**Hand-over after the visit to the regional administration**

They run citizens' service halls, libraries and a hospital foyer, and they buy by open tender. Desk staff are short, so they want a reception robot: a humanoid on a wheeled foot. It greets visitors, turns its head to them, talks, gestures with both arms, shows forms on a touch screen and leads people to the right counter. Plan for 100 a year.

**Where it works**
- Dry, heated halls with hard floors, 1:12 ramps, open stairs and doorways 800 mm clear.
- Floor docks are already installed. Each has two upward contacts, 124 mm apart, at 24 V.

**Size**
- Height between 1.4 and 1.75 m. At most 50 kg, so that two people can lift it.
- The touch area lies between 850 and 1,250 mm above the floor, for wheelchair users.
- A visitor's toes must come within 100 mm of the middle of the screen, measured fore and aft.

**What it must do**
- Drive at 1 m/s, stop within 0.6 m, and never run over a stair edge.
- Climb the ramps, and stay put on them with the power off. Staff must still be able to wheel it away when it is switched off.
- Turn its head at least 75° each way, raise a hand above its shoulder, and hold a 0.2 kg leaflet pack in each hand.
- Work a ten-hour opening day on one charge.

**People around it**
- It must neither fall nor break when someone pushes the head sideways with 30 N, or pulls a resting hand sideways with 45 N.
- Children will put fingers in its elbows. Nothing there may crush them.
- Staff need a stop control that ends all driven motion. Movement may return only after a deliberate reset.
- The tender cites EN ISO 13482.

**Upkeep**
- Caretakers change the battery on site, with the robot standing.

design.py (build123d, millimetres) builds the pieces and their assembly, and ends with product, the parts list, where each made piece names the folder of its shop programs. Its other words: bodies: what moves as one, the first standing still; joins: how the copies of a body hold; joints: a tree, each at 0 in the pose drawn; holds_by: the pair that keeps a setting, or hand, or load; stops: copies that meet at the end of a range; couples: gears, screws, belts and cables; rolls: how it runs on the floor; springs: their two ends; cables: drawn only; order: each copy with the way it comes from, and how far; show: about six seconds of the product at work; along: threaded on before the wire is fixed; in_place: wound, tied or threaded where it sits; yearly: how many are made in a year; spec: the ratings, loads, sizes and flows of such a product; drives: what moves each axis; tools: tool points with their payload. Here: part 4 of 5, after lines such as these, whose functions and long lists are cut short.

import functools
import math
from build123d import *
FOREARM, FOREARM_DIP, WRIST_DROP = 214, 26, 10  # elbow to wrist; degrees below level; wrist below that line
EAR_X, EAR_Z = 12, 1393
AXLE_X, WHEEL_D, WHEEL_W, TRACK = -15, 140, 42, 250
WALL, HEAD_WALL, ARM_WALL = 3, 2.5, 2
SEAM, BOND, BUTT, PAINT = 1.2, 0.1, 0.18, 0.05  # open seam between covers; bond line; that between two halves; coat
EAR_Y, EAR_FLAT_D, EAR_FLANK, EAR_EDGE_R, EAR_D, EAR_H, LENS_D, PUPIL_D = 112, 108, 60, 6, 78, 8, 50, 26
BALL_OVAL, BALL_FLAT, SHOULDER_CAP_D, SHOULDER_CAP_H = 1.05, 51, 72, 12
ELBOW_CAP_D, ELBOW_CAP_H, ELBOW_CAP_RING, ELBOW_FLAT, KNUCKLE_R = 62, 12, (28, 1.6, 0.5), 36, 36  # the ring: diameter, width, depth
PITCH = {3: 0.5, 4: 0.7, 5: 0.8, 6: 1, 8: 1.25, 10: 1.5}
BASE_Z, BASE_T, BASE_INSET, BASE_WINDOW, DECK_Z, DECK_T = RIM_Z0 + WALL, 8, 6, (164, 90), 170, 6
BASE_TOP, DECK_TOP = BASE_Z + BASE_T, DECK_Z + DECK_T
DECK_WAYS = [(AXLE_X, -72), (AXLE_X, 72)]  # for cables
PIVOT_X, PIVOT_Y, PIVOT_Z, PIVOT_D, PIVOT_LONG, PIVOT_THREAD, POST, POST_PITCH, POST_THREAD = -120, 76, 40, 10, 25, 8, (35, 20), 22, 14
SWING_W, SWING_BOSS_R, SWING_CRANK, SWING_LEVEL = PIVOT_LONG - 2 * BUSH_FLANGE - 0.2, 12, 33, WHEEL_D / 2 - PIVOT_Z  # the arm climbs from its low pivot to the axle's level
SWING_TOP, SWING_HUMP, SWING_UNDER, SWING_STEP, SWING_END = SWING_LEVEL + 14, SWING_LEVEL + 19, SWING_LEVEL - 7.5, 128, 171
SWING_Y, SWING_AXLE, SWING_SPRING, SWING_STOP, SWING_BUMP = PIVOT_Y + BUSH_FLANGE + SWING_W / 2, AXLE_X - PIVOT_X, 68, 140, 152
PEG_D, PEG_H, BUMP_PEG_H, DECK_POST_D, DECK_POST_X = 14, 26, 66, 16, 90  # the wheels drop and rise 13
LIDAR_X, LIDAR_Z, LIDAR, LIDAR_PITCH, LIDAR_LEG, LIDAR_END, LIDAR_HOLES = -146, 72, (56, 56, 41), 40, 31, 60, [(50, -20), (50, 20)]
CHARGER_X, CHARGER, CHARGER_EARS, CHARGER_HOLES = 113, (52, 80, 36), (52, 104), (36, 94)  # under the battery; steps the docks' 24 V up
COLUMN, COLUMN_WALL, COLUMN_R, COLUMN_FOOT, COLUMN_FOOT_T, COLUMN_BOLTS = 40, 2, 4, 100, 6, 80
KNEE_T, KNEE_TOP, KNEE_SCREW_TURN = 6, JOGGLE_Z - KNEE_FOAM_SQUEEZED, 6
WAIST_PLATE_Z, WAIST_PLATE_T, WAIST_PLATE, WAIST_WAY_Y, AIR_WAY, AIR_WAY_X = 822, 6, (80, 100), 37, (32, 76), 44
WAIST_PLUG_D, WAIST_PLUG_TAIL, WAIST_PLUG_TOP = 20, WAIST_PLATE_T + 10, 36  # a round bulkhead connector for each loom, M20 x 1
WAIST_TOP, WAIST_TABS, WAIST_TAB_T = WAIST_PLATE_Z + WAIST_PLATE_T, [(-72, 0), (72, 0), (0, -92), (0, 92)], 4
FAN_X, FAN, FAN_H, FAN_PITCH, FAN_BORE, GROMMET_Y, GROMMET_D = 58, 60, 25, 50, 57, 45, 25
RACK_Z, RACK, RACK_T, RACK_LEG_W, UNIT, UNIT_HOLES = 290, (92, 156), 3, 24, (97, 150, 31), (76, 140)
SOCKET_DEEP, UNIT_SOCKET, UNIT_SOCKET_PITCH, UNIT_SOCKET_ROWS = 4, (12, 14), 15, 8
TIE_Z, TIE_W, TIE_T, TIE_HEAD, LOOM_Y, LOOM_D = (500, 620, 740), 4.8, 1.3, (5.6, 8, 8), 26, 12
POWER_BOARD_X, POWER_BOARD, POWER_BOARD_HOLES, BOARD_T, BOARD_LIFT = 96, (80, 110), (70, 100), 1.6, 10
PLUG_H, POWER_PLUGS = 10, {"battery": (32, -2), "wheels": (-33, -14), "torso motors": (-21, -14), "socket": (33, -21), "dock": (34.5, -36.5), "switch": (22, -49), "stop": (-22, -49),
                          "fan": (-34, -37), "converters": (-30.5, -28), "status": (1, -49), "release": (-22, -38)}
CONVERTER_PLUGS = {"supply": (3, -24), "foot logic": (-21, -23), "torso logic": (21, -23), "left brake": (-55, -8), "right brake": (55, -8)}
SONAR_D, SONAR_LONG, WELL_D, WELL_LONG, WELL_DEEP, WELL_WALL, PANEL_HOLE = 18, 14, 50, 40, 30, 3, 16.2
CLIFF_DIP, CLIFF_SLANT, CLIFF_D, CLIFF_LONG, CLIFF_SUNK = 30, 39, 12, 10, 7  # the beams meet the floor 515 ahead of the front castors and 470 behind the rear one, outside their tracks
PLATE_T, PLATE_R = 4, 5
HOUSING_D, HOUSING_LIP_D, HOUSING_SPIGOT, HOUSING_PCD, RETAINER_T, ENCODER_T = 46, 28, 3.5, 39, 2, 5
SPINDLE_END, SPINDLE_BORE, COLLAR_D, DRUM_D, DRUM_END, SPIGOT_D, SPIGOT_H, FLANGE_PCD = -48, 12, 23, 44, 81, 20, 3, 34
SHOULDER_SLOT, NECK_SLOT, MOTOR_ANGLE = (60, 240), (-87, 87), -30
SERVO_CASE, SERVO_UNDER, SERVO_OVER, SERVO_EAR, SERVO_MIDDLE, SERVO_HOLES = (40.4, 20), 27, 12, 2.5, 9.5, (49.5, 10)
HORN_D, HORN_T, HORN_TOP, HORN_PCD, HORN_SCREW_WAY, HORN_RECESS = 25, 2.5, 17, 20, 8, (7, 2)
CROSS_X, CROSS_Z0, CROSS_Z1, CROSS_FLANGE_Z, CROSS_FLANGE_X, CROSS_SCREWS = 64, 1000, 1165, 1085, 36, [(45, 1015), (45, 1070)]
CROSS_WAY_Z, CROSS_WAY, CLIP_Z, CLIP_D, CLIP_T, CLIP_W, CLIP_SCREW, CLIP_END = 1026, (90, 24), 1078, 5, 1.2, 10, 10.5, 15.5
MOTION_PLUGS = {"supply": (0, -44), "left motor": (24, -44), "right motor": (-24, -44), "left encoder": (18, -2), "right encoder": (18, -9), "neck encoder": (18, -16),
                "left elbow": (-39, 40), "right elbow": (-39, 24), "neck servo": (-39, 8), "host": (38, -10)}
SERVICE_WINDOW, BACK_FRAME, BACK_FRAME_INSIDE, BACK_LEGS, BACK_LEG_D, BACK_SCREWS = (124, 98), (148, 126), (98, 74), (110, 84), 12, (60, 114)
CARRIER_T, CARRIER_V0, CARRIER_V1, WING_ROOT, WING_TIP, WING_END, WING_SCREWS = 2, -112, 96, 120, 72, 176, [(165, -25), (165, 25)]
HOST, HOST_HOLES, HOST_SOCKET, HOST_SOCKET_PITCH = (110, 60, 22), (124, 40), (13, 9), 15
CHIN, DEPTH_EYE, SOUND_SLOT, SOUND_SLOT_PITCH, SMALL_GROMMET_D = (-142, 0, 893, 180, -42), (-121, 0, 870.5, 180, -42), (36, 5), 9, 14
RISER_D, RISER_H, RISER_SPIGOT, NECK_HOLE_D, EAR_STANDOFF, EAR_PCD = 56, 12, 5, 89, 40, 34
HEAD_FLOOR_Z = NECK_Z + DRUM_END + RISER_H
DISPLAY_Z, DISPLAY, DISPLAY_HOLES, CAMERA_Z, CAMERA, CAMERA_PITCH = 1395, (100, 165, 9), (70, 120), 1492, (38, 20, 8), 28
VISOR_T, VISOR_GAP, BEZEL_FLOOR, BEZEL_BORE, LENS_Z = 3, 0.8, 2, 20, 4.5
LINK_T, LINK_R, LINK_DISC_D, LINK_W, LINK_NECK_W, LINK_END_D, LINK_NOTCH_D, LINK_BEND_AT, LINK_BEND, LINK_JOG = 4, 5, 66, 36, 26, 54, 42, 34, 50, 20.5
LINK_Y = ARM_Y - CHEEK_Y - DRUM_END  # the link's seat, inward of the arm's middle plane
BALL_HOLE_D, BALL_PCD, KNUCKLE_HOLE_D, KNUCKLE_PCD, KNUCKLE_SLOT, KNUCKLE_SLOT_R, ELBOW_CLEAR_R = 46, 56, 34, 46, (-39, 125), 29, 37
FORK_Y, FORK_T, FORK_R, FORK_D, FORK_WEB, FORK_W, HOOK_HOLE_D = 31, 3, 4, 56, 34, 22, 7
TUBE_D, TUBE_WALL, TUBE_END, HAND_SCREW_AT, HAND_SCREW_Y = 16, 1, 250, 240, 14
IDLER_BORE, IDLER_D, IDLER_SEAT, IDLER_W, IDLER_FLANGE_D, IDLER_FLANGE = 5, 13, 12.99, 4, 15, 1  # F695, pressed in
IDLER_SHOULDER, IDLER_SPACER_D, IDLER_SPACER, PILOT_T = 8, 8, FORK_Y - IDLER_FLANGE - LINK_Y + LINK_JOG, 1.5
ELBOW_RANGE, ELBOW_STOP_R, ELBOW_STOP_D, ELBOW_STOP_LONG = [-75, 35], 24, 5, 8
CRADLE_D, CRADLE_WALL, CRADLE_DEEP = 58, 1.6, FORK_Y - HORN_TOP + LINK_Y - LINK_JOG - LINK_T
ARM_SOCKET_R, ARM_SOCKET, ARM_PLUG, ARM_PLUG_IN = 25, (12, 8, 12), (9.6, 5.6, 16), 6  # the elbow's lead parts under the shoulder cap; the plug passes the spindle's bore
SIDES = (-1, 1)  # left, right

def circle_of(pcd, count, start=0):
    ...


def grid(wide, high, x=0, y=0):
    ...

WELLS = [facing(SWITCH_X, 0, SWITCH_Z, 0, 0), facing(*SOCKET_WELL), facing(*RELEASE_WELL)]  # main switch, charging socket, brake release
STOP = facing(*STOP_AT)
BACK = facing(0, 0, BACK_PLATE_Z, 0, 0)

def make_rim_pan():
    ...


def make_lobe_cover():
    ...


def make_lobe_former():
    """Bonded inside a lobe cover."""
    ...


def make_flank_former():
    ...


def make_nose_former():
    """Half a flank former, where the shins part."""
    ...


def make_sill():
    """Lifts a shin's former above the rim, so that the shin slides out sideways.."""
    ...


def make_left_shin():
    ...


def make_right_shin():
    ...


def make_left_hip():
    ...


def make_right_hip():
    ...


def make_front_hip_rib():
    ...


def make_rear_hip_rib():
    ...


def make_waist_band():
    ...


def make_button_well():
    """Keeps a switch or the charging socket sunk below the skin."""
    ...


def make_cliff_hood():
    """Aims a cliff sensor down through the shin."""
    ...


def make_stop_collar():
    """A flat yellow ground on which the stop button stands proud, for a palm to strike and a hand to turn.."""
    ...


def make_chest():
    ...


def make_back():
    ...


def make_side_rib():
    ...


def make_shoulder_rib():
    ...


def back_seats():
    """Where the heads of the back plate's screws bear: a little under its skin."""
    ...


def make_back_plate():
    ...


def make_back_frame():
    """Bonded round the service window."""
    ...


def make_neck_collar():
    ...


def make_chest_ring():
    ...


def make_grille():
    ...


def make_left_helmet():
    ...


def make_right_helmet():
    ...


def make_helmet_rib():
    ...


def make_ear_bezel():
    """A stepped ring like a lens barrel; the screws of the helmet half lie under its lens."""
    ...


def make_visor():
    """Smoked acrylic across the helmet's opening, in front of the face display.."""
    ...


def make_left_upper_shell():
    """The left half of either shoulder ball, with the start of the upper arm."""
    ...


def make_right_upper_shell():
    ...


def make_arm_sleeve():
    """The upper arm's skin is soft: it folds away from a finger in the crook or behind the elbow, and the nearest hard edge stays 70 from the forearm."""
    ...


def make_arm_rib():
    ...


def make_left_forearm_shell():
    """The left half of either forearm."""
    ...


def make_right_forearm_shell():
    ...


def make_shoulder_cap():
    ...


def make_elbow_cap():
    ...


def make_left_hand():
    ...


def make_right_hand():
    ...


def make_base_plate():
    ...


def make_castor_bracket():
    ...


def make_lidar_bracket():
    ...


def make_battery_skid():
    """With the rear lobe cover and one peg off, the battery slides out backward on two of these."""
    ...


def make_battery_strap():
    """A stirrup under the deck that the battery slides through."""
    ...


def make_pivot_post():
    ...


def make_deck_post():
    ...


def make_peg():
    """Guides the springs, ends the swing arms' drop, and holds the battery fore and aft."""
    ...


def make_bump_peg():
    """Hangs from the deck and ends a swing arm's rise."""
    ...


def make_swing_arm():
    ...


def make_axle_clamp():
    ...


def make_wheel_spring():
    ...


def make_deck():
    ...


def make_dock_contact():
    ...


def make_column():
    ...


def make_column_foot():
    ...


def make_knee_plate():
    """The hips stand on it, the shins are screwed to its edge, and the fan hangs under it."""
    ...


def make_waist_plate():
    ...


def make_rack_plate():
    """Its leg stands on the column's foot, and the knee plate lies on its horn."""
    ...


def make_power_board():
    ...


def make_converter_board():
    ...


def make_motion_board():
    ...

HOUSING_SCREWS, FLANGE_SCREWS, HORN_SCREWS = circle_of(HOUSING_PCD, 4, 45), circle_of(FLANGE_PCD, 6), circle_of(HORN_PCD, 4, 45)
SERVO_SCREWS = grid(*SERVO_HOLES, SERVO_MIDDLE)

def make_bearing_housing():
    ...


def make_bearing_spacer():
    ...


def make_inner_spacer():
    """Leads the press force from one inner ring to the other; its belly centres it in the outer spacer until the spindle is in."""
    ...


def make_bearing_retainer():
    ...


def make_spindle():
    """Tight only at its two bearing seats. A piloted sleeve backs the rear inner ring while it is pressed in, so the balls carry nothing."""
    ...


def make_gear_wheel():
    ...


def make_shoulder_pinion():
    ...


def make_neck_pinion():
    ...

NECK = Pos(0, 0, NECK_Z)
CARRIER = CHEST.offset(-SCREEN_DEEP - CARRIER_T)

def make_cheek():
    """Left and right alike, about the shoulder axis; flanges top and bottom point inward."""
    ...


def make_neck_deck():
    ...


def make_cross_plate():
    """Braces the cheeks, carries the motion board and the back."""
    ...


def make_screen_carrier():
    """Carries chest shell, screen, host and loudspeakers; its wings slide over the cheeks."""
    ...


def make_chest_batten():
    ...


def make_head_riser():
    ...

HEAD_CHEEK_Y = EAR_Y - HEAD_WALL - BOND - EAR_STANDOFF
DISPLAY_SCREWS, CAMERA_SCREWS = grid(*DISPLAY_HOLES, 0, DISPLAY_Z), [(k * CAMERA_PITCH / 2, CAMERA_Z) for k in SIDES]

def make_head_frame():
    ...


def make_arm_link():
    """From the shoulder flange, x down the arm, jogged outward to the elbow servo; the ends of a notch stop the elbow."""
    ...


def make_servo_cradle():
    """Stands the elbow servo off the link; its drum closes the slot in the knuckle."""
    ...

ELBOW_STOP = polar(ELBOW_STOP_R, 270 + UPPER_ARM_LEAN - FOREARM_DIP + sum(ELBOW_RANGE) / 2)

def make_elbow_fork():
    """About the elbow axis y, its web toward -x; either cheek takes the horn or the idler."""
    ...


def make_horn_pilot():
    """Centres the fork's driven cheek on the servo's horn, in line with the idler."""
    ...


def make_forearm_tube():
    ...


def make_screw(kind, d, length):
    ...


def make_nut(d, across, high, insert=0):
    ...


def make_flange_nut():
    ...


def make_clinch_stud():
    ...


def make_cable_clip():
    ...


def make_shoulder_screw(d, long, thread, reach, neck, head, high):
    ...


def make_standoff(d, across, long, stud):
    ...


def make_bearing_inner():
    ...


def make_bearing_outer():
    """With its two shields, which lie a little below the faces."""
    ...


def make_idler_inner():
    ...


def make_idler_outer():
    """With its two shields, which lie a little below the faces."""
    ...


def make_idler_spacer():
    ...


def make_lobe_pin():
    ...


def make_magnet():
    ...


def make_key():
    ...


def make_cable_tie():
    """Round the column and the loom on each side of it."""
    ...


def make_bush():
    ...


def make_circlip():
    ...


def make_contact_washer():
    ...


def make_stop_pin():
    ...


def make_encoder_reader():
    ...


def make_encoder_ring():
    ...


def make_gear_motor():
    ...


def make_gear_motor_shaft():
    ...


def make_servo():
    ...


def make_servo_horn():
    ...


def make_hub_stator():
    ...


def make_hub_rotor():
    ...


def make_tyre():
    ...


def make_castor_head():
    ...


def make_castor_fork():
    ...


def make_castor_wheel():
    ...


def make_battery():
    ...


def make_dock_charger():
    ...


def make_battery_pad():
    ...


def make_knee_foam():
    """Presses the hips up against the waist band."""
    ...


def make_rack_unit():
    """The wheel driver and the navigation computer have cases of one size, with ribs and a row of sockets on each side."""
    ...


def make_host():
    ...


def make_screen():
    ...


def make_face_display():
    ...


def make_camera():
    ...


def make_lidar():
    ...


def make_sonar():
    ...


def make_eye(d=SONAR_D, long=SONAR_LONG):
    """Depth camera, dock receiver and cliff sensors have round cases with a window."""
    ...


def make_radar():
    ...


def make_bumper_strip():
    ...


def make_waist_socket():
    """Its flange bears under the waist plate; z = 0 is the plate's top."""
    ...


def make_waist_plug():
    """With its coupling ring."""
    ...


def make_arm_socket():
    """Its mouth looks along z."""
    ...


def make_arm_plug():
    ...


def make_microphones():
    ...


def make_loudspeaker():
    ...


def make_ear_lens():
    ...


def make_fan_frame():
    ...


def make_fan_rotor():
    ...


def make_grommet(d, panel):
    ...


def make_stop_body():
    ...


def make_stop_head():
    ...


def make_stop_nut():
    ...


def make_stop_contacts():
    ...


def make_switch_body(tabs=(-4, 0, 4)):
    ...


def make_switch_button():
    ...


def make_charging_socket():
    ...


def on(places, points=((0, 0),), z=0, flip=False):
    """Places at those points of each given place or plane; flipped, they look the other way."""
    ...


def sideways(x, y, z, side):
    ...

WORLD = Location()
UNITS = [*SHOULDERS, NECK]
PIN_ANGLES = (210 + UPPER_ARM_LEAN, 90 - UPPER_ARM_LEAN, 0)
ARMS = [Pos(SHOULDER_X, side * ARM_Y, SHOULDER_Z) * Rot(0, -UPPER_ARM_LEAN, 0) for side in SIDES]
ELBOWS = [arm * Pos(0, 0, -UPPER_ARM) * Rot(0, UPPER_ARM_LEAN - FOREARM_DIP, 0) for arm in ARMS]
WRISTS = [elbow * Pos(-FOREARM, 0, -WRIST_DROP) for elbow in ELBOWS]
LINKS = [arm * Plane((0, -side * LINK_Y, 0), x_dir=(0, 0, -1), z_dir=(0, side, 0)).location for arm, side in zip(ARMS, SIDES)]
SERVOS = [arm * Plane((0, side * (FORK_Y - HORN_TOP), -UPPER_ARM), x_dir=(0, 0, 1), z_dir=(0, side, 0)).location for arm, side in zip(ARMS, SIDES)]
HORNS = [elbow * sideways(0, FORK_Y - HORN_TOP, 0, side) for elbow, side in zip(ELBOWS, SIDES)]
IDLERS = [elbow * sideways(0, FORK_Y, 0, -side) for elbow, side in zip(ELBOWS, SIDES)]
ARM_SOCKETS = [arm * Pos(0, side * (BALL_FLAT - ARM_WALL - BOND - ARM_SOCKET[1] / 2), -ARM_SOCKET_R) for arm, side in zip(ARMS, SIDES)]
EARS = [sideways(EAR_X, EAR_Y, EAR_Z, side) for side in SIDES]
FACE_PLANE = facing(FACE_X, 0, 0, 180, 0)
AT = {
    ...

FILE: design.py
    "Back frame screw": on(BACK, grid(*BACK_LEGS), CROSS_X + PLATE_T + 4),
    "Back plate": [WORLD],
    "Back plate screw": back_seats(),
    "Stop collar": on(STOP),
    "Stop button": on(STOP),
    "Stop button head": on(STOP),
    "Stop button nut": on(STOP, z=-WELL_WALL, flip=True),
    "Stop button contacts": on(STOP),
    "Head riser": on(NECK, z=DRUM_END),
    "Head frame": on(WORLD, z=HEAD_FLOOR_Z),
    "Head screw": on(WORLD, FLANGE_SCREWS, HEAD_FLOOR_Z + PLATE_T),
    "Face display": on(FACE_PLANE, [(0, DISPLAY_Z)]),
    "Camera": on(FACE_PLANE, [(0, CAMERA_Z)]),
    "Face screw": on(FACE_PLANE, DISPLAY_SCREWS + CAMERA_SCREWS, -PLATE_T, True),
    "Visor": on(FACE_PLANE, [(0, EAR_Z)], DISPLAY[2]),
    "Ear standoff": on(EARS, circle_of(EAR_PCD, 3, 90), HEAD_CHEEK_Y - EAR_Y),
    "Left helmet": on(WORLD, [(EAR_X, 0)], EAR_Z),
    "Right helmet": on(WORLD, [(EAR_X, 0)], EAR_Z),
    "Helmet rib": on(WORLD, [(EAR_X, 0)], EAR_Z),
    "Ear bezel": EARS,
    "Ear screw": on(EARS, circle_of(EAR_PCD, 3, 90), BEZEL_FLOOR),
    "Ear lens": on(EARS, z=LENS_Z),
    "Arm link": LINKS,
    "Arm screw": on(LINKS, FLANGE_SCREWS, LINK_T),
    "Servo cradle": SERVOS,
    "Cradle screw": on(SERVOS, SERVO_SCREWS, SERVO_EAR),
    "Idler nut": on(SERVOS, z=-CRADLE_DEEP),
    "Idler inner ring": IDLERS,
    "Idler outer ring": IDLERS,
    "Idler spacer": on(IDLERS, z=LINK_Y - LINK_JOG - FORK_Y),
    "Idler screw": on(IDLERS, z=IDLER_W - IDLER_FLANGE - IDLER_SHOULDER),
    "Elbow fork": ELBOWS,
    "Elbow stop": [elbow * sideways(ELBOW_STOP[0], FORK_Y + FORK_T - 0.1, ELBOW_STOP[1], -side) for elbow, side in zip(ELBOWS, SIDES)],
    "Horn pilot": on(HORNS, z=HORN_TOP + FORK_T),
    "Horn screw": on(HORNS, HORN_SCREWS, HORN_TOP + FORK_T + PILOT_T),
    "Forearm tube": [elbow * Location((-FORK_WEB, 0, -WRIST_DROP), (0, -90, 0)) for elbow in ELBOWS],
    "Left forearm shell": ELBOWS,
    "Right forearm shell": ELBOWS,
    "Forearm screw": [elbow * sideways(x, ELBOW_FLAT, z, side) for elbow in ELBOWS for side in SIDES for x, z in circle_of(KNUCKLE_PCD, 3, 60)],
    "Left upper shell": ARMS,
    "Right upper shell": ARMS,
    "Arm rib": ARMS,
    "Arm sleeve": ARMS,
    "Arm socket": ARM_SOCKETS,
    "Arm plug": on(ARM_SOCKETS, z=-ARM_PLUG_IN),
    "Upper shell screw": on(LINKS, circle_of(BALL_PCD, 3, 180), -ARM_WALL - 2 * PAINT, True),
    "Left hand": WRISTS[:1],
    "Right hand": WRISTS[1:],
    "Hand screw": [wrist * sideways(FOREARM - HAND_SCREW_AT, HAND_SCREW_Y, 0, -side) for wrist, side in zip(WRISTS, SIDES)],
    "Elbow cap": [elbow * sideways(0, ELBOW_FLAT, 0, side) * Rot(0, 0, 90 + side * 90) for elbow in ELBOWS for side in SIDES],
    "Shoulder cap": [arm * sideways(0, BALL_FLAT, 0, side) for arm, side in zip(ARMS, SIDES)],
}

if __name__ == "__main__":
    assembly = Compound(children=[
        *[at * piece for piece in [make_arm_link()] for at in AT["Arm link"]],  # Arm link
        *[at * piece for piece in [make_arm_plug()] for at in AT["Arm plug"]],  # Arm plug
        *[at * piece for piece in [make_arm_rib()] for at in AT["Arm rib"]],  # Arm rib
        *[at * piece for piece in [make_screw("ISO4762", 4, 12)] for at in AT["Arm screw"]],  # Arm screw
        *[at * piece for piece in [make_arm_sleeve()] for at in AT["Arm sleeve"]],  # Arm sleeve
        *[at * piece for piece in [make_arm_socket()] for at in AT["Arm socket"]],  # Arm socket
        *[at * piece for piece in [make_axle_clamp()] for at in AT["Axle clamp"]],  # Axle clamp
        *[at * piece for piece in [make_back()] for at in AT["Back"]],  # Back
        *[at * piece for piece in [make_back_frame()] for at in AT["Back frame"]],  # Back frame
        *[at * piece for piece in [make_screw("ISO4762", 4, 8)] for at in AT["Back frame screw"]],  # Back frame screw
        *[at * piece for piece in [make_back_plate()] for at in AT["Back plate"]],  # Back plate
        *[at * piece for piece in [make_screw("TAPPING", 4.2, 16)] for at in AT["Back plate screw"]],  # Back plate screw
        *[at * piece for piece in [make_screw("ISO4762", 4, 10)] for at in AT["Band screw"]],  # Band screw
        *[at * piece for piece in [make_base_plate()] for at in AT["Base plate"]],  # Base plate
        *[at * piece for piece in [make_screw("ISO10642", 6, 20)] for at in AT["Base screw"]],  # Base screw
        *[at * piece for piece in [make_screw("TAPPING", 4.2, 13)] for at in AT["Batten screw"]],  # Batten screw
        *[at * piece for piece in [make_battery()] for at in AT["Battery"]],  # Battery
        *[at * piece for piece in [make_battery_pad()] for at in AT["Battery pad"]],  # Battery pad
        *[at * piece for piece in [make_battery_skid()] for at in AT["Battery skid"]],  # Battery skid
        *[at * piece for piece in [make_battery_strap()] for at in AT["Battery strap"]],  # Battery strap
        *[at * piece for piece in [make_bearing_housing()] for at in AT["Bearing housing"]],  # Bearing housing
        *[at * piece for piece in [make_bearing_inner()] for at in AT["Bearing inner ring"]],  # Bearing inner ring
        *[at * piece for piece in [make_bearing_outer()] for at in AT["Bearing outer ring"]],  # Bearing outer ring
        *[at * piece for piece in [make_bearing_retainer()] for at in AT["Bearing retainer"]],  # Bearing retainer
        *[at * piece for piece in [make_bearing_spacer()] for at in AT["Bearing spacer"]],  # Bearing spacer
        *[at * piece for piece in [make_screw("ISO4762", 3, 6)] for at in AT["Board screw"]],  # Board screw
        *[at * piece for piece in [make_standoff(3, 5.5, BOARD_LIFT, 6)] for at in AT["Board standoff"]],  # Board standoff
        *[at * piece for piece in [make_screw("ISO4762", 5, 10)] for at in AT["Bracket screw"]],  # Bracket screw
        *[at * piece for piece in [make_bump_peg()] for at in AT["Bump peg"]],  # Bump peg
        *[at * piece for piece in [make_bumper_strip()] for at in AT["Bumper strip"]],  # Bumper strip
        *[at * piece for piece in [make_button_well()] for at in AT["Button well"]],  # Button well
        *[at * piece for piece in [make_cable_clip()] for at in AT["Cable clip"]],  # Cable clip
        *[at * piece for piece in [make_cable_tie()] for at in AT["Cable tie"]],  # Cable tie
        *[at * piece for piece in [make_camera()] for at in AT["Camera"]],  # Camera
        *[at * piece for piece in [make_castor_bracket()] for at in AT["Castor bracket"]],  # Castor bracket
        *[at * piece for piece in [make_castor_fork()] for at in AT["Castor fork"]],  # Castor fork
        *[at * piece for piece in [make_castor_head()] for at in AT["Castor head"]],  # Castor head
        *[at * piece for piece in [make_flange_nut()] for at in AT["Castor nut"]],  # Castor nut
        *[at * piece for piece in [make_castor_wheel()] for at in AT["Castor wheel"]],  # Castor wheel
        *[at * piece for piece in [make_screw("ISO4762", 4, 6)] for at in AT["Charger screw"]],  # Charger screw
        *[at * piece for piece in [make_charging_socket()] for at in AT["Charging socket"]],  # Charging socket
        *[at * piece for piece in [make_nut(16, 18, 2)] for at in AT["Charging socket nut"]],  # Charging socket nut
        *[at * piece for piece in [make_cheek()] for at in AT["Cheek"]],  # Cheek
        *[at * piece for piece in [make_screw("ISO4762", 6, 10)] for at in AT["Cheek screw"]],  # Cheek screw
        *[at * piece for piece in [make_chest()] for at in AT["Chest"]],  # Chest
        *[at * piece for piece in [make_chest_batten()] for at in AT["Chest batten"]],  # Chest batten
        *[at * piece for piece in [make_chest_ring()] for at in AT["Chest ring"]],  # Chest ring
        *[at * piece for piece in [make_circlip()] for at in AT["Circlip"]],  # Circlip
        *[at * piece for piece in [make_screw("ISO4762", 6, 20)] for at in AT["Clamp screw"]],  # Clamp screw
        *[at * piece for piece in [make_cliff_hood()] for at in AT["Cliff hood"]],  # Cliff hood
        *[at * piece for piece in [make_eye(CLIFF_D, CLIFF_LONG)] for at in AT["Cliff sensor"]],  # Cliff sensor
        *[at * piece for piece in [make_screw("ISO4762", 4, 8)] for at in AT["Clip screw"]],  # Clip screw
        *[at * piece for piece in [make_standoff(4, 7, EAR_STANDOFF, 8)] for at in AT["Clip standoff"]],  # Clip standoff
        *[at * piece for piece in [make_screw("TAPPING", 4.2, 16)] for at in AT["Collar screw"]],  # Collar screw
        *[at * piece for piece in [make_column()] for at in AT["Column"]],  # Column
        *[at * piece for piece in [make_column_foot()] for at in AT["Column foot"]],  # Column foot
        *[at * piece for piece in [make_screw("ISO4762", 6, 12)] for at in AT["Column screw"]],  # Column screw
        *[at * piece for piece in [make_nut(6, 10, 5.2, 1.8)] for at in AT["Contact nut"]],  # Contact nut
        *[at * piece for piece in [make_contact_washer()] for at in AT["Contact washer"]],  # Contact washer
        *[at * piece for piece in [make_converter_board()] for at in AT["Converter board"]],  # Converter board
        *[at * piece for piece in [make_screw("ISO4762", 4, 45)] for at in AT["Cradle screw"]],  # Cradle screw
        *[at * piece for piece in [make_cross_plate()] for at in AT["Cross plate"]],  # Cross plate
        *[at * piece for piece in [make_screw("ISO4762", 4, 8)] for at in AT["Cross plate screw"]],  # Cross plate screw
        *[at * piece for piece in [make_deck()] for at in AT["Deck"]],  # Deck
        *[at * piece for piece in [make_deck_post()] for at in AT["Deck post"]],  # Deck post
        *[at * piece for piece in [make_screw("ISO4762", 6, 16)] for at in AT["Deck screw"]],  # Deck screw
        *[at * piece for piece in [make_eye()] for at in AT["Depth camera"]],  # Depth camera
        *[at * piece for piece in [make_dock_charger()] for at in AT["Dock charger"]],  # Dock charger
        *[at * piece for piece in [make_dock_contact()] for at in AT["Dock contact"]],  # Dock contact
        *[at * piece for piece in [make_eye()] for at in AT["Dock receiver"]],  # Dock receiver
        *[at * piece for piece in [make_ear_bezel()] for at in AT["Ear bezel"]],  # Ear bezel
        *[at * piece for piece in [make_ear_lens()] for at in AT["Ear lens"]],  # Ear lens
        *[at * piece for piece in [make_screw("ISO7380", 4, 10)] for at in AT["Ear screw"]],  # Ear screw
        *[at * piece for piece in [make_standoff(4, 7, EAR_STANDOFF, 8)] for at in AT["Ear standoff"]],  # Ear standoff
        *[at * piece for piece in [make_elbow_cap()] for at in AT["Elbow cap"]],  # Elbow cap
        *[at * piece for piece in [make_elbow_fork()] for at in AT["Elbow fork"]],  # Elbow fork
        *[at * piece for piece in [make_screw("ISO4026", ELBOW_STOP_D, ELBOW_STOP_LONG)] for at in AT["Elbow stop"]],  # Elbow stop
        *[at * piece for piece in [make_encoder_reader()] for at in AT["Encoder reader"]],  # Encoder reader
        *[at * piece for piece in [make_encoder_ring()] for at in AT["Encoder ring"]],  # Encoder ring
        *[at * piece for piece in [make_face_display()] for at in AT["Face display"]],  # Face display
        *[at * piece for piece in [make_screw("ISO4762", 3, 8)] for at in AT["Face screw"]],  # Face screw
        *[at * piece for piece in [make_fan_frame()] for at in AT["Fan frame"]],  # Fan frame
        *[at * piece for piece in [make_fan_rotor()] for at in AT["Fan rotor"]],  # Fan rotor
        *[at * piece for piece in [make_screw("ISO4762", 4, 30)] for at in AT["Fan screw"]],  # Fan screw
        *[at * piece for piece in [make_flank_former()] for at in AT["Flank former"]],  # Flank former
        *[at * piece for piece in [make_screw("ISO7380", 3, 5)] for at in AT["Forearm screw"]],  # Forearm screw
        *[at * piece for piece in [make_forearm_tube()] for at in AT["Forearm tube"]],  # Forearm tube
        *[at * piece for piece in [make_front_hip_rib()] for at in AT["Front hip rib"]],  # Front hip rib
        *[at * piece for piece in [make_screw("ISO4762", 4, 16)] for at in AT["Gear screw"]],  # Gear screw
        *[at * piece for piece in [make_gear_wheel()] for at in AT["Gear wheel"]],  # Gear wheel
        *[at * piece for piece in [make_grille()] for at in AT["Grille"]],  # Grille
        *[at * piece for piece in [make_grommet(GROMMET_D, KNEE_T)] for at in AT["Grommet"]],  # Grommet
        *[at * piece for piece in [make_screw("ISO4762", 6, 35)] for at in AT["Guide screw"]],  # Guide screw
        *[at * piece for piece in [make_screw("TAPPING", 3.5, 32)] for at in AT["Hand screw"]],  # Hand screw
        *[at * piece for piece in [make_head_frame()] for at in AT["Head frame"]],  # Head frame
        *[at * piece for piece in [make_head_riser()] for at in AT["Head riser"]],  # Head riser
        *[at * piece for piece in [make_screw("ISO4762", 4, 25)] for at in AT["Head screw"]],  # Head screw
        *[at * piece for piece in [make_helmet_rib()] for at in AT["Helmet rib"]],  # Helmet rib
        *[at * piece for piece in [make_horn_pilot()] for at in AT["Horn pilot"]],  # Horn pilot
        *[at * piece for piece in [make_screw("ISO4762", 3, 8)] for at in AT["Horn screw"]],  # Horn screw
        *[at * piece for piece in [make_host()] for at in AT["Host computer"]],  # Host computer
        *[at * piece for piece in [make_nut(3, 5.5, 2.4, 1.6)] for at in AT["Host nut"]],  # Host nut
        *[at * piece for piece in [make_clinch_stud()] for at in AT["Host stud"]],  # Host stud
        *[at * piece for piece in [make_screw("ISO4762", 3, 10)] for at in AT["Housing screw"]],  # Housing screw
        *[at * piece for piece in [make_hub_rotor()] for at in AT["Hub motor rotor"]],  # Hub motor rotor
        *[at * piece for piece in [make_hub_stator()] for at in AT["Hub motor stator"]],  # Hub motor stator
        *[at * piece for piece in [make_idler_inner()] for at in AT["Idler inner ring"]],  # Idler inner ring
        *[at * piece for piece in [make_nut(4, 7, 3.2)] for at in AT["Idler nut"]],  # Idler nut
        *[at * piece for piece in [make_idler_outer()] for at in AT["Idler outer ring"]],  # Idler outer ring
        *[at * piece for piece in [make_shoulder_screw(IDLER_BORE, IDLER_SHOULDER, 4, 8, 1.4, 9, 4)] for at in AT["Idler screw"]],  # Idler screw
        *[at * piece for piece in [make_idler_spacer()] for at in AT["Idler spacer"]],  # Idler spacer
        *[at * piece for piece in [make_inner_spacer()] for at in AT["Inner spacer"]],  # Inner spacer
        *[at * piece for piece in [make_knee_foam()] for at in AT["Knee foam"]],  # Knee foam
        *[at * piece for piece in [make_knee_plate()] for at in AT["Knee plate"]],  # Knee plate
        *[at * piece for piece in [make_screw("ISO10642", 3, 10)] for at in AT["Knee screw"]],  # Knee screw
        *[at * piece for piece in [make_left_forearm_shell()] for at in AT["Left forearm shell"]],  # Left forearm shell
        *[at * piece for piece in [make_left_hand()] for at in AT["Left hand"]],  # Left hand
        *[at * piece for piece in [make_left_helmet()] for at in AT["Left helmet"]],  # Left helmet
        *[at * piece for piece in [make_left_hip()] for at in AT["Left hip"]],  # Left hip
        *[at * piece for piece in [make_left_shin()] for at in AT["Left shin"]],  # Left shin
        *[at * piece for piece in [make_left_upper_shell()] for at in AT["Left upper shell"]],  # Left upper shell
        *[at * piece for piece in [make_lidar()] for at in AT["Lidar"]],  # Lidar
        *[at * piece for piece in [make_lidar_bracket()] for at in AT["Lidar bracket"]],  # Lidar bracket
        *[at * piece for piece in [make_screw("ISO4762", 4, 6)] for at in AT["Lidar bracket screw"]],  # Lidar bracket screw
        *[at * piece for piece in [make_screw("ISO4762", 3, 6)] for at in AT["Lidar screw"]],  # Lidar screw
        *[at * piece for piece in [make_lobe_cover()] for at in AT["Lobe cover"]],  # Lobe cover
        *[at * piece for piece in [make_lobe_former()] for at in AT["Lobe former"]],  # Lobe former
        *[at * piece for piece in [make_magnet()] for at in AT["Lobe magnet"]],  # Lobe magnet
        *[at * piece for piece in [make_lobe_pin()] for at in AT["Lobe pin"]],  # Lobe pin
        *[at * piece for piece in [make_loudspeaker()] for at in AT["Loudspeaker"]],  # Loudspeaker
        *[at * piece for piece in [make_nut(3, 5.5, 2.4, 1.6)] for at in AT["Loudspeaker nut"]],  # Loudspeaker nut
        *[at * piece for piece in [make_screw("ISO7380", 3, 8)] for at in AT["Loudspeaker screw"]],  # Loudspeaker screw
        *[at * piece for piece in [make_switch_body()] for at in AT["Main switch"]],  # Main switch
        *[at * piece for piece in [make_switch_button()] for at in AT["Main switch button"]],  # Main switch button
        *[at * piece for piece in [make_nut(16, 18, 3)] for at in AT["Main switch nut"]],  # Main switch nut
        *[at * piece for piece in [make_microphones()] for at in AT["Microphone array"]],  # Microphone array
        *[at * piece for piece in [make_motion_board()] for at in AT["Motion board"]],  # Motion board
        *[at * piece for piece in [make_screw("ISO4762", 3, 8)] for at in AT["Motor screw"]],  # Motor screw
        *[at * piece for piece in [make_rack_unit()] for at in AT["Navigation computer"]],  # Navigation computer
        *[at * piece for piece in [make_neck_collar()] for at in AT["Neck collar"]],  # Neck collar
        *[at * piece for piece in [make_neck_deck()] for at in AT["Neck deck"]],  # Neck deck
        *[at * piece for piece in [make_screw("ISO4762", 4, 8)] for at in AT["Neck deck screw"]],  # Neck deck screw
        *[at * piece for piece in [make_neck_pinion()] for at in AT["Neck pinion"]],  # Neck pinion
        *[at * piece for piece in [make_screw("ISO4762", 3, 8)] for at in AT["Neck pinion screw"]],  # Neck pinion screw
        *[at * piece for piece in [make_screw("ISO4762", 4, 8)] for at in AT["Neck servo screw"]],  # Neck servo screw
        *[at * piece for piece in [make_nose_former()] for at in AT["Nose former"]],  # Nose former
        *[at * piece for piece in [make_screw("ISO7380", 4, 8)] for at in AT["Pan screw"]],  # Pan screw

        *[at * piece for piece in [make_peg()] for at in AT["Peg"]],  # Peg
        *[at * piece for piece in [make_key()] for at in AT["Pinion key"]],  # Pinion key
        *[at * piece for piece in [make_screw("ISO4026", 4, 4)] for at in AT["Pinion set screw"]],  # Pinion set screw
        *[at * piece for piece in [make_bush()] for at in AT["Pivot bush"]],  # Pivot bush
        *[at * piece for piece in [make_pivot_post()] for at in AT["Pivot post"]],  # Pivot post
        *[at * piece for piece in [make_shoulder_screw(PIVOT_D, PIVOT_LONG, PIVOT_THREAD, 13, 2.8, 16, 7)] for at in AT["Pivot screw"]],  # Pivot screw
        *[at * piece for piece in [make_power_board()] for at in AT["Power board"]],  # Power board
        *[at * piece for piece in [make_rack_plate()] for at in AT["Rack plate"]],  # Rack plate
        *[at * piece for piece in [make_screw("ISO4762", 4, 6)] for at in AT["Rack screw"]],  # Rack screw
        *[at * piece for piece in [make_radar()] for at in AT["Radar"]],  # Radar
        *[at * piece for piece in [make_screw("ISO7380", 3, 6)] for at in AT["Radar screw"]],  # Radar screw
        *[at * piece for piece in [make_rear_hip_rib()] for at in AT["Rear hip rib"]],  # Rear hip rib
        *[at * piece for piece in [make_switch_body((-4.5, -1.5, 1.5, 4.5))] for at in AT["Release switch"]],  # Release switch
        *[at * piece for piece in [make_switch_button()] for at in AT["Release switch button"]],  # Release switch button
        *[at * piece for piece in [make_nut(16, 18, 3)] for at in AT["Release switch nut"]],  # Release switch nut
        *[at * piece for piece in [make_screw("ISO4762", 3, 14)] for at in AT["Retainer screw"]],  # Retainer screw
        *[at * piece for piece in [make_right_forearm_shell()] for at in AT["Right forearm shell"]],  # Right forearm shell
        *[at * piece for piece in [make_right_hand()] for at in AT["Right hand"]],  # Right hand
        *[at * piece for piece in [make_right_helmet()] for at in AT["Right helmet"]],  # Right helmet
        *[at * piece for piece in [make_right_hip()] for at in AT["Right hip"]],  # Right hip
        *[at * piece for piece in [make_right_shin()] for at in AT["Right shin"]],  # Right shin
        *[at * piece for piece in [make_right_upper_shell()] for at in AT["Right upper shell"]],  # Right upper shell
        *[at * piece for piece in [make_rim_pan()] for at in AT["Rim pan"]],  # Rim pan
        *[at * piece for piece in [make_screw("ISO4762", 3, 8)] for at in AT["Ring screw"]],  # Ring screw
        *[at * piece for piece in [make_screen_carrier()] for at in AT["Screen carrier"]],  # Screen carrier
        *[at * piece for piece in [make_screw("ISO4762", 4, 6)] for at in AT["Screen screw"]],  # Screen screw
        *[at * piece for piece in [make_servo()] for at in AT["Servo"]],  # Servo
        *[at * piece for piece in [make_servo_cradle()] for at in AT["Servo cradle"]],  # Servo cradle
        *[at * piece for piece in [make_servo_horn()] for at in AT["Servo horn"]],  # Servo horn
        *[at * piece for piece in [make_screw("ISO4762", 4, 22)] for at in AT["Shin screw"]],  # Shin screw
        *[at * piece for piece in [make_shoulder_cap()] for at in AT["Shoulder cap"]],  # Shoulder cap
        *[at * piece for piece in [make_gear_motor()] for at in AT["Shoulder motor"]],  # Shoulder motor
        *[at * piece for piece in [make_gear_motor_shaft()] for at in AT["Shoulder motor shaft"]],  # Shoulder motor shaft
        *[at * piece for piece in [make_shoulder_pinion()] for at in AT["Shoulder pinion"]],  # Shoulder pinion
        *[at * piece for piece in [make_shoulder_rib()] for at in AT["Shoulder rib"]],  # Shoulder rib
        *[at * piece for piece in [make_side_rib()] for at in AT["Side rib"]],  # Side rib
        *[at * piece for piece in [make_sill()] for at in AT["Sill"]],  # Sill
        *[at * piece for piece in [make_grommet(SMALL_GROMMET_D, CARRIER_T)] for at in AT["Small grommet"]],  # Small grommet
        *[at * piece for piece in [make_sonar()] for at in AT["Sonar"]],  # Sonar
        *[at * piece for piece in [make_spindle()] for at in AT["Spindle"]],  # Spindle
        *[at * piece for piece in [make_stop_body()] for at in AT["Stop button"]],  # Stop button
        *[at * piece for piece in [make_stop_contacts()] for at in AT["Stop button contacts"]],  # Stop button contacts
        *[at * piece for piece in [make_stop_head()] for at in AT["Stop button head"]],  # Stop button head
        *[at * piece for piece in [make_stop_nut()] for at in AT["Stop button nut"]],  # Stop button nut
        *[at * piece for piece in [make_stop_collar()] for at in AT["Stop collar"]],  # Stop collar
        *[at * piece for piece in [make_stop_pin()] for at in AT["Stop pin"]],  # Stop pin
        *[at * piece for piece in [make_screw("ISO4762", 4, 6)] for at in AT["Strap screw"]],  # Strap screw
        *[at * piece for piece in [make_swing_arm()] for at in AT["Swing arm"]],  # Swing arm
        *[at * piece for piece in [make_screen()] for at in AT["Touch screen"]],  # Touch screen
        *[at * piece for piece in [make_tyre()] for at in AT["Tyre"]],  # Tyre
        *[at * piece for piece in [make_screw("ISO7380", 3, 6)] for at in AT["Upper shell screw"]],  # Upper shell screw
        *[at * piece for piece in [make_visor()] for at in AT["Visor"]],  # Visor
        *[at * piece for piece in [make_waist_band()] for at in AT["Waist band"]],  # Waist band
        *[at * piece for piece in [make_waist_plate()] for at in AT["Waist plate"]],  # Waist plate
        *[at * piece for piece in [make_waist_plug()] for at in AT["Waist power plug"]],  # Waist power plug
        *[at * piece for piece in [make_waist_socket()] for at in AT["Waist power socket"]],  # Waist power socket
        *[at * piece for piece in [make_waist_plug()] for at in AT["Waist signal plug"]],  # Waist signal plug
        *[at * piece for piece in [make_waist_socket()] for at in AT["Waist signal socket"]],  # Waist signal socket
        *[at * piece for piece in [make_nut(WAIST_PLUG_D, 24, 3)] for at in AT["Waist socket nut"]],  # Waist socket nut
        *[at * piece for piece in [make_rack_unit()] for at in AT["Wheel driver"]],  # Wheel driver
        *[at * piece for piece in [make_wheel_spring()] for at in AT["Wheel spring"]],  # Wheel spring
        *[at * piece for piece in [make_screw("ISO4762", 4, 6)] for at in AT["Wing screw"]],  # Wing screw
    ])


# ======== Words for the product
def copies(*names, share=None):
    """The copies of those pieces; with share (k, n), the k-th of n equal lots of each."""
    k, n = share or (0, 1)
    return [f"{name}-{i + 1}" for name in names for i in range(k * len(AT[name]) // n, (k + 1) * len(AT[name]) // n)]


def place_of(copy):
    name, number = copy.rsplit("-", 1)
    return AT[name][int(number) - 1]


def xyz(vector):
    return [round(value, 4) for value in Vector(vector)]


def axis_of(copy, sense=1):
    return xyz(Plane(place_of(copy)).z_dir * sense)


def hinge(name, base, moves, copy, axis=None, **more):
    return {"name": name, "type": "hinge", "on": base, "moves": moves, "at": xyz(place_of(copy).position), "axis": axis or axis_of(copy), **more}


def put(names, way=(0, 0, 1), travel=60):
    return {"put": [names] if isinstance(names, str) else names, "from": xyz(way), "travel": travel}


def axially(names, sense=1, travel=40):
    """Steps that bring copies in along their own axes, those of one direction together."""
    ways = {}
    for copy in names:
        ways.setdefault(tuple(axis_of(copy, sense)), []).append(copy)
    return [put(lot, way, travel) for way, lot in ways.items()]


def group(name, first, *steps):
    return {"group": name, "steps": [{"put": [first] if isinstance(first, str) else first}, *steps]}


def made(material, finish, **more):
    return {"material": material, "finish": finish, **more}


def unit(name, material, finish, grams, **more):
    return {"bought": name, "material": material, "finish": finish, "grams": grams, **more}


def threads(d, points, z0, z1, male=False, pitch=None):
    return [{"male": male, "d": d, "pitch": pitch or PITCH[d], "from": xyz((x, y, z0)), "to": xyz((x, y, z1))} for x, y in points]


def cable(d, finish, *way):
    """A cable along corner points, each corner rounded; a body's name says what carries the points after it."""
    body, corners, through = "chassis", [], []
    for item in way:
        if isinstance(item, str):
            body = item
        else:
            corners.append((body, Vector(item)))
    legs = [b - a for (_, a), (_, b) in zip(corners, corners[1:])]
    through.append([corners[0][0], xyz(corners[0][1]), xyz(legs[0].normalized())])
    for (body, corner), before, after in zip(corners[1:], legs, legs[1:]):
        back = 3.4 * d * math.tan(math.radians(before.get_angle(after)) / 2)
        for sense, leg in ((-1, before), (1, after))[back < 0.5:]:
            through.append([body, xyz(corner + leg.normalized() * sense * back), xyz(leg.normalized())])
    through.append([corners[-1][0], xyz(corners[-1][1]), xyz(legs[-1].normalized())])
    return {"d": d, "finish": f"{finish} rubber", "through": through}


def twin(d, colours, apart, *way):
    """Both leads of a circuit, side by side."""
    return [cable(d, colour, *[Vector(corner) + Vector(apart) * side / 2 for corner in way]) for colour, side in zip(colours, SIDES)]


def point(place, x, y, z):
    return (place * Pos(x, y, z)).position


def power_plug(name, up=0):
    return point(AT["Power board"][0], *POWER_PLUGS[name], BOARD_T + PLUG_H + up)


def converter_plug(name, up=0):
    return point(AT["Converter board"][0], *CONVERTER_PLUGS[name], BOARD_T + PLUG_H + up)


def motion_plug(name, out=0):
    return point(AT["Motion board"][0], *MOTION_PLUGS[name], BOARD_T + PLUG_H + out)


def rack_plug(rack, side, row, out=0):
    """A socket in the side of the navigation computer (rack 0) or the wheel driver (rack 1), counted from below."""
    return Vector(SIDES[rack] * (COLUMN / 2 + RACK_T + UNIT[2] / 2), side * (UNIT[0] / 2 - SOCKET_DEEP + out), RACK_Z + UNIT_SOCKET_PITCH * (row - (UNIT_SOCKET_ROWS - 1) / 2))


def charger_plug(end, side, out=0):
    """One pole of the dock charger's input (end 1) or output (end -1)."""
    return Vector(CHARGER_X + end * (CHARGER[0] / 2 - SOCKET_DEEP + out), 4 * side, BASE_TOP + CHARGER[2] / 2)


def into_rack(rack, side, row, out=24):
    return rack_plug(rack, side, row, out), rack_plug(rack, side, row)


def host_plug(k, side, out=0):
    """A socket in the host's lower or upper edge, counted from the middle toward the robot's left."""
    return point(CARRIER.location, k * HOST_SOCKET_PITCH, side * (HOST[1] / 2 - SOCKET_DEEP + out), -HOST[2] / 2 - 2)


def encoder_plug(k):
    return point(AT["Encoder reader"][k], HOUSING_D / 2 + 4, 0, ENCODER_T / 2)


def trunk(side, x, y):
    """Up the column on that side, through the knee plate's grommet and under the ties to the waist socket; x and y give its place in the loom."""
    way = (GROMMET_Y, 375), (GROMMET_Y, 425), (LOOM_Y, TIE_Z[0] - 20), (LOOM_Y, TIE_Z[-1] + 20), (WAIST_WAY_Y, 795), (WAIST_WAY_Y, WAIST_TOP - WAIST_PLUG_TAIL)
    return [Vector(x, side * (out + y), z) for out, z in way]


def over_the_waist(d, finish, loom, below, above):
    """A lead in two lengths: up the trunk to a waist socket, and on from its plug."""
    side, x, y = loom
    plug = [Vector(x, side * (WAIST_WAY_Y + y), WAIST_TOP + WAIST_PLUG_TOP + up) for up in (0, 16)]
    return [cable(d, finish, *below, *trunk(*loom)), cable(d, finish, *plug, *above)]


def through_deck(side, x, y):
    return [Vector(AXLE_X + x, side * (DECK_WAYS[1][1] + y), z) for z in (DECK_Z - 14, DECK_TOP + 20)]


def back_loop(x, z):
    """A spare loop, so that the back is plugged in before it closes."""
    return [Vector(corner) + (x, 0, z) for corner in ((0, -WAIST_WAY_Y, 900), (50, -50, 990), (66, -10, 880), (80, 68, 990))]


def from_eye(plane, back=18, long=SONAR_LONG):
    return point(plane.location, 0, 0, SOCKET_DEEP - long), point(plane.location, 0, 0, -long - back)


def swing_angle(along, z, face):
    """At which a face of the swing arm, so high above its pivot, meets the far edge of a peg's tip."""
    tip = Vector(along + PEG_D / 2 - 1, z - PIVOT_Z)
    return math.degrees(math.atan2(tip.Y, tip.X) - math.asin(face / tip.length))


def over_the_top(name, out=13):
    """From a plug of the motion board to above the cross plate."""
    return motion_plug(name), motion_plug(name, out), (*tuple(motion_plug(name, out))[:2], CROSS_Z1 + 9)


def from_below(name, y):
    """Through the cross plate's window to a plug of the motion board."""
    return (30, y, CROSS_WAY_Z), (motion_plug(name, 14).X, y, CROSS_WAY_Z), motion_plug(name, 14), motion_plug(name)


def arm_steps(k):
    """The servo's lead is plugged in before the arm closes; the torso's lead waits in the spindle, and meets it through the hole under the shoulder cap."""
    side, name, mine = SIDES[k], HANDS[k], lambda *names: copies(*names, share=(k, 2))
    ahead, down = -Plane(ELBOWS[k]).x_dir, -Plane(ARMS[k]).z_dir
    return [
        group(f"{name} fork", mine("Elbow fork"), put(mine("Forearm tube"), ahead, 20), put(mine("Idler inner ring", "Idler outer ring"), (0, side, 0), 10),
              put(mine("Idler spacer"), (0, side, 0), 10)),
        group(f"{name} cradle", mine("Servo cradle"), put(mine("Idler nut"), (0, -side, 0), 10), put([f"Servo-{k + 1}", f"Servo horn-{k + 1}"], (0, side, 0))),
        group(f"{name} link", mine("Arm link"), put(f"@{name} cradle", (0, side, 0), 20), *axially(mine("Cradle screw"), travel=70)),
        group(f"{name} ball", mine(f"{name.title()} upper shell"), put(mine("Arm socket"), (0, -side, 0)), put(mine("Arm rib"), (0, -side, 0)),
              put(mine(f"{HANDS[1 - k].title()} upper shell"), (0, -side, 0)), put(mine("Arm sleeve"), down, 20)),
        group(f"{name} arm", f"@{name} ball",
              {"put": [f"@{name} link"], "path": [[0, side * 8, 0], xyz(down * 12), [0, side * 26, 0], xyz(down * 250)]}, *axially(mine("Upper shell screw")),
              put(f"@{name} fork", ahead, 80), *axially(mine("Horn pilot")), *axially(mine("Horn screw", "Idler screw", "Elbow stop")),
              put(mine("Left forearm shell"), (0, -1, 0), 70), put(mine("Right forearm shell"), (0, 1, 0), 70), *axially(mine("Forearm screw")),
              put(f"{name.title()} hand-1", ahead), *axially(mine("Hand screw"), travel=50), *axially(mine("Elbow cap"), travel=12)),
        put(f"@{name} arm", (0, side, 0)), *axially(mine("Arm screw"), travel=130),
        {"put": mine("Arm plug"), "path": [xyz(down * -2 * ARM_PLUG_IN), [0, side * 30, 0]]}, *axially(mine("Shoulder cap"), travel=12)]


def spindle_steps(k):
    """Builds a spindle unit onto its plate; while the spindle is pressed in, a sleeve backs the inner rings and their spacer."""
    mine, out = lambda *names: copies(*names, share=(k, 3)), Plane(UNITS[k]).z_dir
    bearing = lambda n: put([f"Bearing {ring} ring-{2 * k + n}" for ring in ("inner", "outer")], -out, 45)
    return [put(mine("Bearing housing"), -out, 10), put(mine("Housing screw"), out, 20), bearing(1), put(mine("Bearing spacer"), -out, 45), put(mine("Inner spacer"), -out, 45), bearing(2),
            put(f"@spindle {k + 1}", out), put(mine("Circlip"), -out, 20), put(mine("Bearing retainer"), -out, 20), put(mine("Encoder reader", "Encoder ring"), -out, 20),
            put(mine("Retainer screw"), -out, 20)]


def drive_steps(k):
    side, name, mine = SIDES[k], HANDS[k], lambda *names: copies(*names, share=(k, 2))
    return [group(f"{name} drive", mine("Swing arm"), *axially(mine("Pivot bush"), travel=10), put(f"Peg-{7 + k}"), *axially(mine("Guide screw")),
                  put(mine("Hub motor stator", "Hub motor rotor", "Tyre"), (0, 0, -1), 100), put(mine("Axle clamp"), (0, 0, -1), 20), *axially(mine("Clamp screw"))),
            put(f"@{name} drive", travel=160), *axially(mine("Pivot screw"), travel=60)]


def shin_fitting(k):
    """A shin, with its formers and sensors, slides in from its side; their leads are plugged in through the open lobes."""
    name, mine = HANDS[k], lambda *names: copies(*names, share=(k, 2))
    docking = [*axially(["Dock receiver-1"]), put("@socket", WELLS[1].z_dir, 80), put("@release", WELLS[2].z_dir, 80)] * k
    return [group(f"{name} shin", f"{name.title()} shin-1", put(mine("Flank former", "Nose former"), (0, 0, -1)), *axially(copies("Sonar")[2 * k:2 * k + 2]), *axially(mine("Cliff hood")),
                  *axially(mine("Cliff sensor"), -1, 15), *docking),
            put(f"@{name} shin", (0, SIDES[k], 0), 300)]


HANDS = ("left", "right")
CASTOR_NAMES = ("left castor", "right castor", "rear castor")
TURNING = ("Spindle", "Bearing inner ring", "Inner spacer", "Circlip", "Encoder ring", "Gear wheel", "Gear screw", "Stop pin")
SWING_RANGE = [swing_angle(SWING_STOP, BASE_TOP + PEG_H, SWING_LEVEL), swing_angle(SWING_BUMP, DECK_Z - BUMP_PEG_H, SWING_TOP)]
SERVO_PLUG_X = SERVO_MIDDLE + SERVO_CASE[0] / 2 - SOCKET_DEEP
SHOULDER_RANGE = [end - PIN_ANGLES[1] for end in SHOULDER_SLOT]
ALU, SHEET_ALU, STEEL, STRONG_STEEL = "aluminium 6061-T6", "aluminium 5052-H32", "mild steel S235", "structural steel S355"
WHITE, BLACK = "white paint", "black paint"
HUB_MOTOR = "brushless hub motor 5.5 inch, 24 V, 100 W, 3 N m, Hall sensors, encoder and spring-applied brake 2 N m, 24 V 6 W"
CASTOR = "swivel castor with rubber wheel 50 x 18 and M10 stem, 40 kg"
GEAR_MOTOR = "DC motor with 36 mm planetary gearbox, keyed 8 mm shaft and encoder, 24 V, 60 rpm, 3 N m"
SERVO = "bus servo 40 x 20, steel gears, 360 degrees, 12 V, 45 rpm, 1.5 N m, 4.4 N m stall, 25 mm disc horn"
ENCODER = "hollow-shaft magnetic absolute encoder, 20 mm bore, 5 V"
IDLER = "flanged ball bearing F695 5 x 13 x 4"
FAN_UNIT = "axial fan 60 x 60 x 25, ribbed frame, 24 V, 38 m3/h"
LONG_STANDOFF = "brass standoff M4 x 40 with 8 mm stud"
STOP_UNIT = "emergency stop switch for a 22 mm hole, 40 mm mushroom head, twist release, 2 NC, 24 V 3 A"
SWITCH_UNIT = "latching power switch for a 16 mm hole, 24 V 3 A"
RELEASE_UNIT = "latching switch for a 16 mm hole, 1 NO and 1 NC, 24 V 3 A"
SOCKET_UNIT = "two-pin charging socket GX16, 24 V 7 A"
WAIST_UNITS = {"power": "round bulkhead connector M20, keyed, 10 ways, 5 A", "signal": "round bulkhead connector M20, keyed, 12 ways, shielded, 5 A"}
ARM_UNIT = "latching wire-to-wire connector, keyed, 3 ways at 2.5 mm, 3 A"
MADE = {
    "Base plate": made(STEEL, "dark grey paint"),
    "Pivot post": made("steel C45", "blackened steel"),
    "Deck post": made(ALU, "aluminium"),
    "Peg": made(ALU, "aluminium"),
    "Swing arm": made(ALU, "aluminium"),
    "Axle clamp": made(STRONG_STEEL, "zinc steel"),
    "Wheel spring": made("spring steel", "spring steel"),
    "Castor bracket": made(STRONG_STEEL, "zinc steel"),
    "Lidar bracket": made("steel DC01", "zinc steel"),
    "Battery skid": made("ABS", "white plastic"),
    "Battery strap": made("steel DC01", "zinc steel"),
    "Deck": made(STEEL, "dark grey paint"),
    "Column foot": made(STEEL, "dark grey paint"),
    "Column": made(STEEL, "dark grey paint"),
    "Knee plate": made(STEEL, "dark grey paint"),
    "Waist plate": made(STEEL, "dark grey paint"),
    "Rack plate": made(STEEL, "dark grey paint"),
    "Power board": made("FR4", "green plastic"),
    "Motion board": made("FR4", "green plastic"),
    "Rim pan": made("ABS", WHITE),
    "Dock contact": made("brass C360", "nickel"),
    "Lobe cover": made("ABS", WHITE),
    "Lobe former": made("ABS", "white plastic"),
    "Left shin": made("ABS", WHITE),
    "Right shin": made("ABS", WHITE),
    "Sill": made("ABS", "white plastic"),
    "Flank former": made("ABS", "white plastic"),
    "Nose former": made("ABS", "white plastic"),
    "Button well": made("PA12", WHITE),
    "Left hip": made("ABS", WHITE),
    "Right hip": made("ABS", WHITE),
    "Waist band": made("PA12", BLACK),
    "Cheek": made(SHEET_ALU, "aluminium"),
    "Neck deck": made(SHEET_ALU, "aluminium"),
    "Cross plate": made(SHEET_ALU, "aluminium"),
    "Bearing housing": made(ALU, "aluminium"),
    "Bearing spacer": made(ALU, "aluminium"),
    "Bearing retainer": made(SHEET_ALU, "aluminium"),
    "Spindle": made(ALU, "aluminium"),
    "Gear wheel": made("steel C45", "blackened steel"),
    "Shoulder pinion": made("steel C45", "blackened steel"),
    "Neck pinion": made("steel C45", "blackened steel"),
    "Neck collar": made("PA12", BLACK),
    "Chest": made("ABS", WHITE),
    "Chest batten": made("ABS", "white plastic"),
    "Chest ring": made(ALU, "chrome"),
    "Grille": made("steel DC01", BLACK),
    "Screen carrier": made(SHEET_ALU, "aluminium"),
    "Back": made("ABS", WHITE),
    "Back frame": made("PA12", "white plastic"),
    "Back plate": made("ABS", WHITE),
    "Head riser": made(ALU, "aluminium"),
    "Head frame": made(SHEET_ALU, "aluminium"),
    "Visor": made("acrylic", "#14171c plastic"),
    "Left helmet": made("ABS", WHITE),
    "Right helmet": made("ABS", WHITE),
    "Ear bezel": made(ALU, BLACK),
    "Arm link": made(STRONG_STEEL, "zinc steel"),
    "Servo cradle": made("PA12", BLACK),
    "Elbow fork": made(STRONG_STEEL, "zinc steel"),
    "Forearm tube": made(STEEL, "zinc steel"),
    "Left forearm shell": made("ABS", WHITE),
    "Right forearm shell": made("ABS", WHITE),
    "Left upper shell": made("ABS", WHITE),
    "Right upper shell": made("ABS", WHITE),
    "Left hand": made("PA12", BLACK),
    "Right hand": made("PA12", BLACK),
    "Elbow cap": made("PA12", BLACK),
    "Shoulder cap": made("PA12", BLACK),
    "Bump peg": made(ALU, "aluminium"),
    "Converter board": made("FR4", "green plastic"),
    "Stop collar": made("PA12", "yellow paint"),
    "Inner spacer": made(ALU, "aluminium"),
    "Horn pilot": made(ALU, "aluminium"),
    "Cliff hood": made("PA12", WHITE),
    "Arm sleeve": made("rubber NBR", "white plastic"),
    **{f"{name} rib": made("ABS", "white plastic") for name in ("Front hip", "Rear hip", "Side", "Shoulder", "Helmet", "Arm")},
}

product = {
    "name": "Reception humanoid robot",
    "yearly": 100,
    "pieces": {
        **{name: {"folder": name.lower().replace(" ", "_"), **piece} for name, piece in MADE.items()},
        "Base screw": {"bought": "ISO10642 M6x20"},
        "Pivot bush": unit("flanged plain bush 10 x 12 x 7, flange 18, plastic", "filled pa6 with solid lubricant", "dark grey plastic", 0.6),
        "Pivot screw": unit("shoulder screw 10 x 25, M8, ISO 7379, 12.9", "alloy steel 12.9", "blackened steel", 30, threads=threads(8, [(0, 0)], -2.8, -13, True)),
        "Guide screw": {"bought": "ISO4762 M6x35"},
        "Clamp screw": {"bought": "ISO4762 M6x20"},
        "Hub motor stator": unit(HUB_MOTOR, "steel and copper", "steel", 1280),
        "Hub motor rotor": unit(HUB_MOTOR, "aluminium and magnets", "aluminium", 750),
        "Tyre": unit(HUB_MOTOR, "rubber", "black rubber", 300),
        "Castor head": unit(CASTOR, "zinc steel", "zinc steel", 37, threads=threads(10, [(0, 0)], 0, 15, True)),
        "Castor fork": unit(CASTOR, "zinc steel", "zinc steel", 57),
        "Castor wheel": unit(CASTOR, "rubber", "black rubber", 32),
        "Castor nut": unit("serrated flange nut M10, class 8, zinc plated, DIN 6923", "steel, class 8", "zinc steel", 13, threads=threads(10, [(0, 0)], 0, 10)),
        "Bracket screw": {"bought": "ISO4762 M5x10"},
        "Lidar": unit("2D lidar scanner, 5 V 2 W", "plastic", "black plastic", 105, threads=threads(3, grid(LIDAR_PITCH, LIDAR_PITCH), 0, 5.5)),
        "Lidar screw": {"bought": "ISO4762 M3x6"},
        "Lidar bracket screw": {"bought": "ISO4762 M4x6"},
        "Cliff sensor": unit("infrared time-of-flight floor sensor 12 mm, 8 x 8 zones over 45 degrees, 2 m, 60 Hz, 5 V", "plastic", "black plastic", 2),
        "Radar": unit("60 GHz radar range sensor, 120 degrees, 0.05 to 2 m, 5 V", "plastic", "black plastic", 9),
        "Bumper strip": unit("self-adhesive pressure-sensitive switch strip 10 x 2.5, white, with 8k2 end resistor, 24 V", "rubber EPDM", "white plastic", 55),
        "Radar screw": {"bought": "ISO7380 M3x6"},
        "Battery": unit("lithium-ion battery pack 24 V 30 Ah with protection board and thermistor", "cells in a plastic case", "blue plastic", 4800),
        "Dock charger": unit("step-up charger for seven lithium-ion cells, 24 V in, 29.4 V 3 A out", "aluminium", "aluminium", 300),
        "Charger screw": {"bought": "ISO4762 M4x6"},
        "Battery pad": unit("self-adhesive foam strip 15 x 3", "foam", "black foam", 0.3),
        "Strap screw": {"bought": "ISO4762 M4x6"},
        "Deck screw": {"bought": "ISO4762 M6x16"},
        "Knee foam": unit("self-adhesive foam strip 10 x 10", "foam", "black foam", 6),
        "Column screw": {"bought": "ISO4762 M6x12"},
        "Cable tie": unit("nylon cable tie, 4.8 wide, 200 long", "pa66", "black plastic", 1.75),
        "Grommet": unit("push-in rubber grommet for a 25 mm hole, 20 mm bore, 6 mm panel", "rubber", "black rubber", 3.4, flexible=True),
        **{f"Waist {kind} socket": unit(name, "zinc alloy, nickel plated", "nickel", 18, threads=threads(WAIST_PLUG_D, [(0, 0)], 0, 11, True, 1)) for kind, name in WAIST_UNITS.items()},
        **{f"Waist {kind} plug": unit(name, "zinc alloy, nickel plated", "nickel", 30, threads=threads(WAIST_PLUG_D, [(0, 0)], 5, 11, pitch=1)) for kind, name in WAIST_UNITS.items()},
        "Waist socket nut": unit("panel nut M20 x 1, 24 across flats, 3 high", "brass, nickel plated", "nickel", 4.7, threads=threads(WAIST_PLUG_D, [(0, 0)], 0, 3, pitch=1)),
        "Arm socket": unit(ARM_UNIT, "pa66", "black plastic", 1.2),
        "Arm plug": unit(ARM_UNIT, "pa66", "black plastic", 1),
        "Fan frame": unit(FAN_UNIT, "pbt, glass-filled", "black plastic", 38),
        "Fan rotor": unit(FAN_UNIT, "pbt, glass-filled", "dark grey plastic", 26),
        "Fan screw": {"bought": "ISO4762 M4x30"},
        "Navigation computer": unit("fanless navigation computer with Wi-Fi, CAN, attitude sensor, sensor inputs and digital I/O, 12 V 12 W", "aluminium", "black paint", 480),
        "Wheel driver": unit("two-channel brushless servo driver, 24 V, 2 x 15 A, CAN, with bumper input", "aluminium", "aluminium", 430),
        "Rack screw": {"bought": "ISO4762 M4x6"},
        "Board standoff": unit("brass standoff M3 x 10 with 6 mm stud", "brass", "brass", 2, threads=threads(3, [(0, 0)], 0, -6, True) + threads(3, [(0, 0)], BOARD_LIFT, BOARD_LIFT - 7)),
        "Board screw": {"bought": "ISO4762 M3x6"},
        "Pan screw": {"bought": "ISO7380 M4x8"},
        "Contact washer": unit("large washer ISO 7093, 6.4 x 18 x 1.6", "zinc steel", "zinc steel", 2.8),
        "Contact nut": {"bought": "ISO7040 M6"},
        "Knee screw": {"bought": "ISO10642 M3x10"},
        "Lobe pin": {"bought": "ISO2338 5x16"},
        "Lobe magnet": {"bought": "MAGNET 10x5"},
        "Shin screw": {"bought": "ISO4762 M4x22"},
        "Sonar": unit("ultrasonic range sensor 18 mm, 5 V", "aluminium and plastic", "white paint", 8),
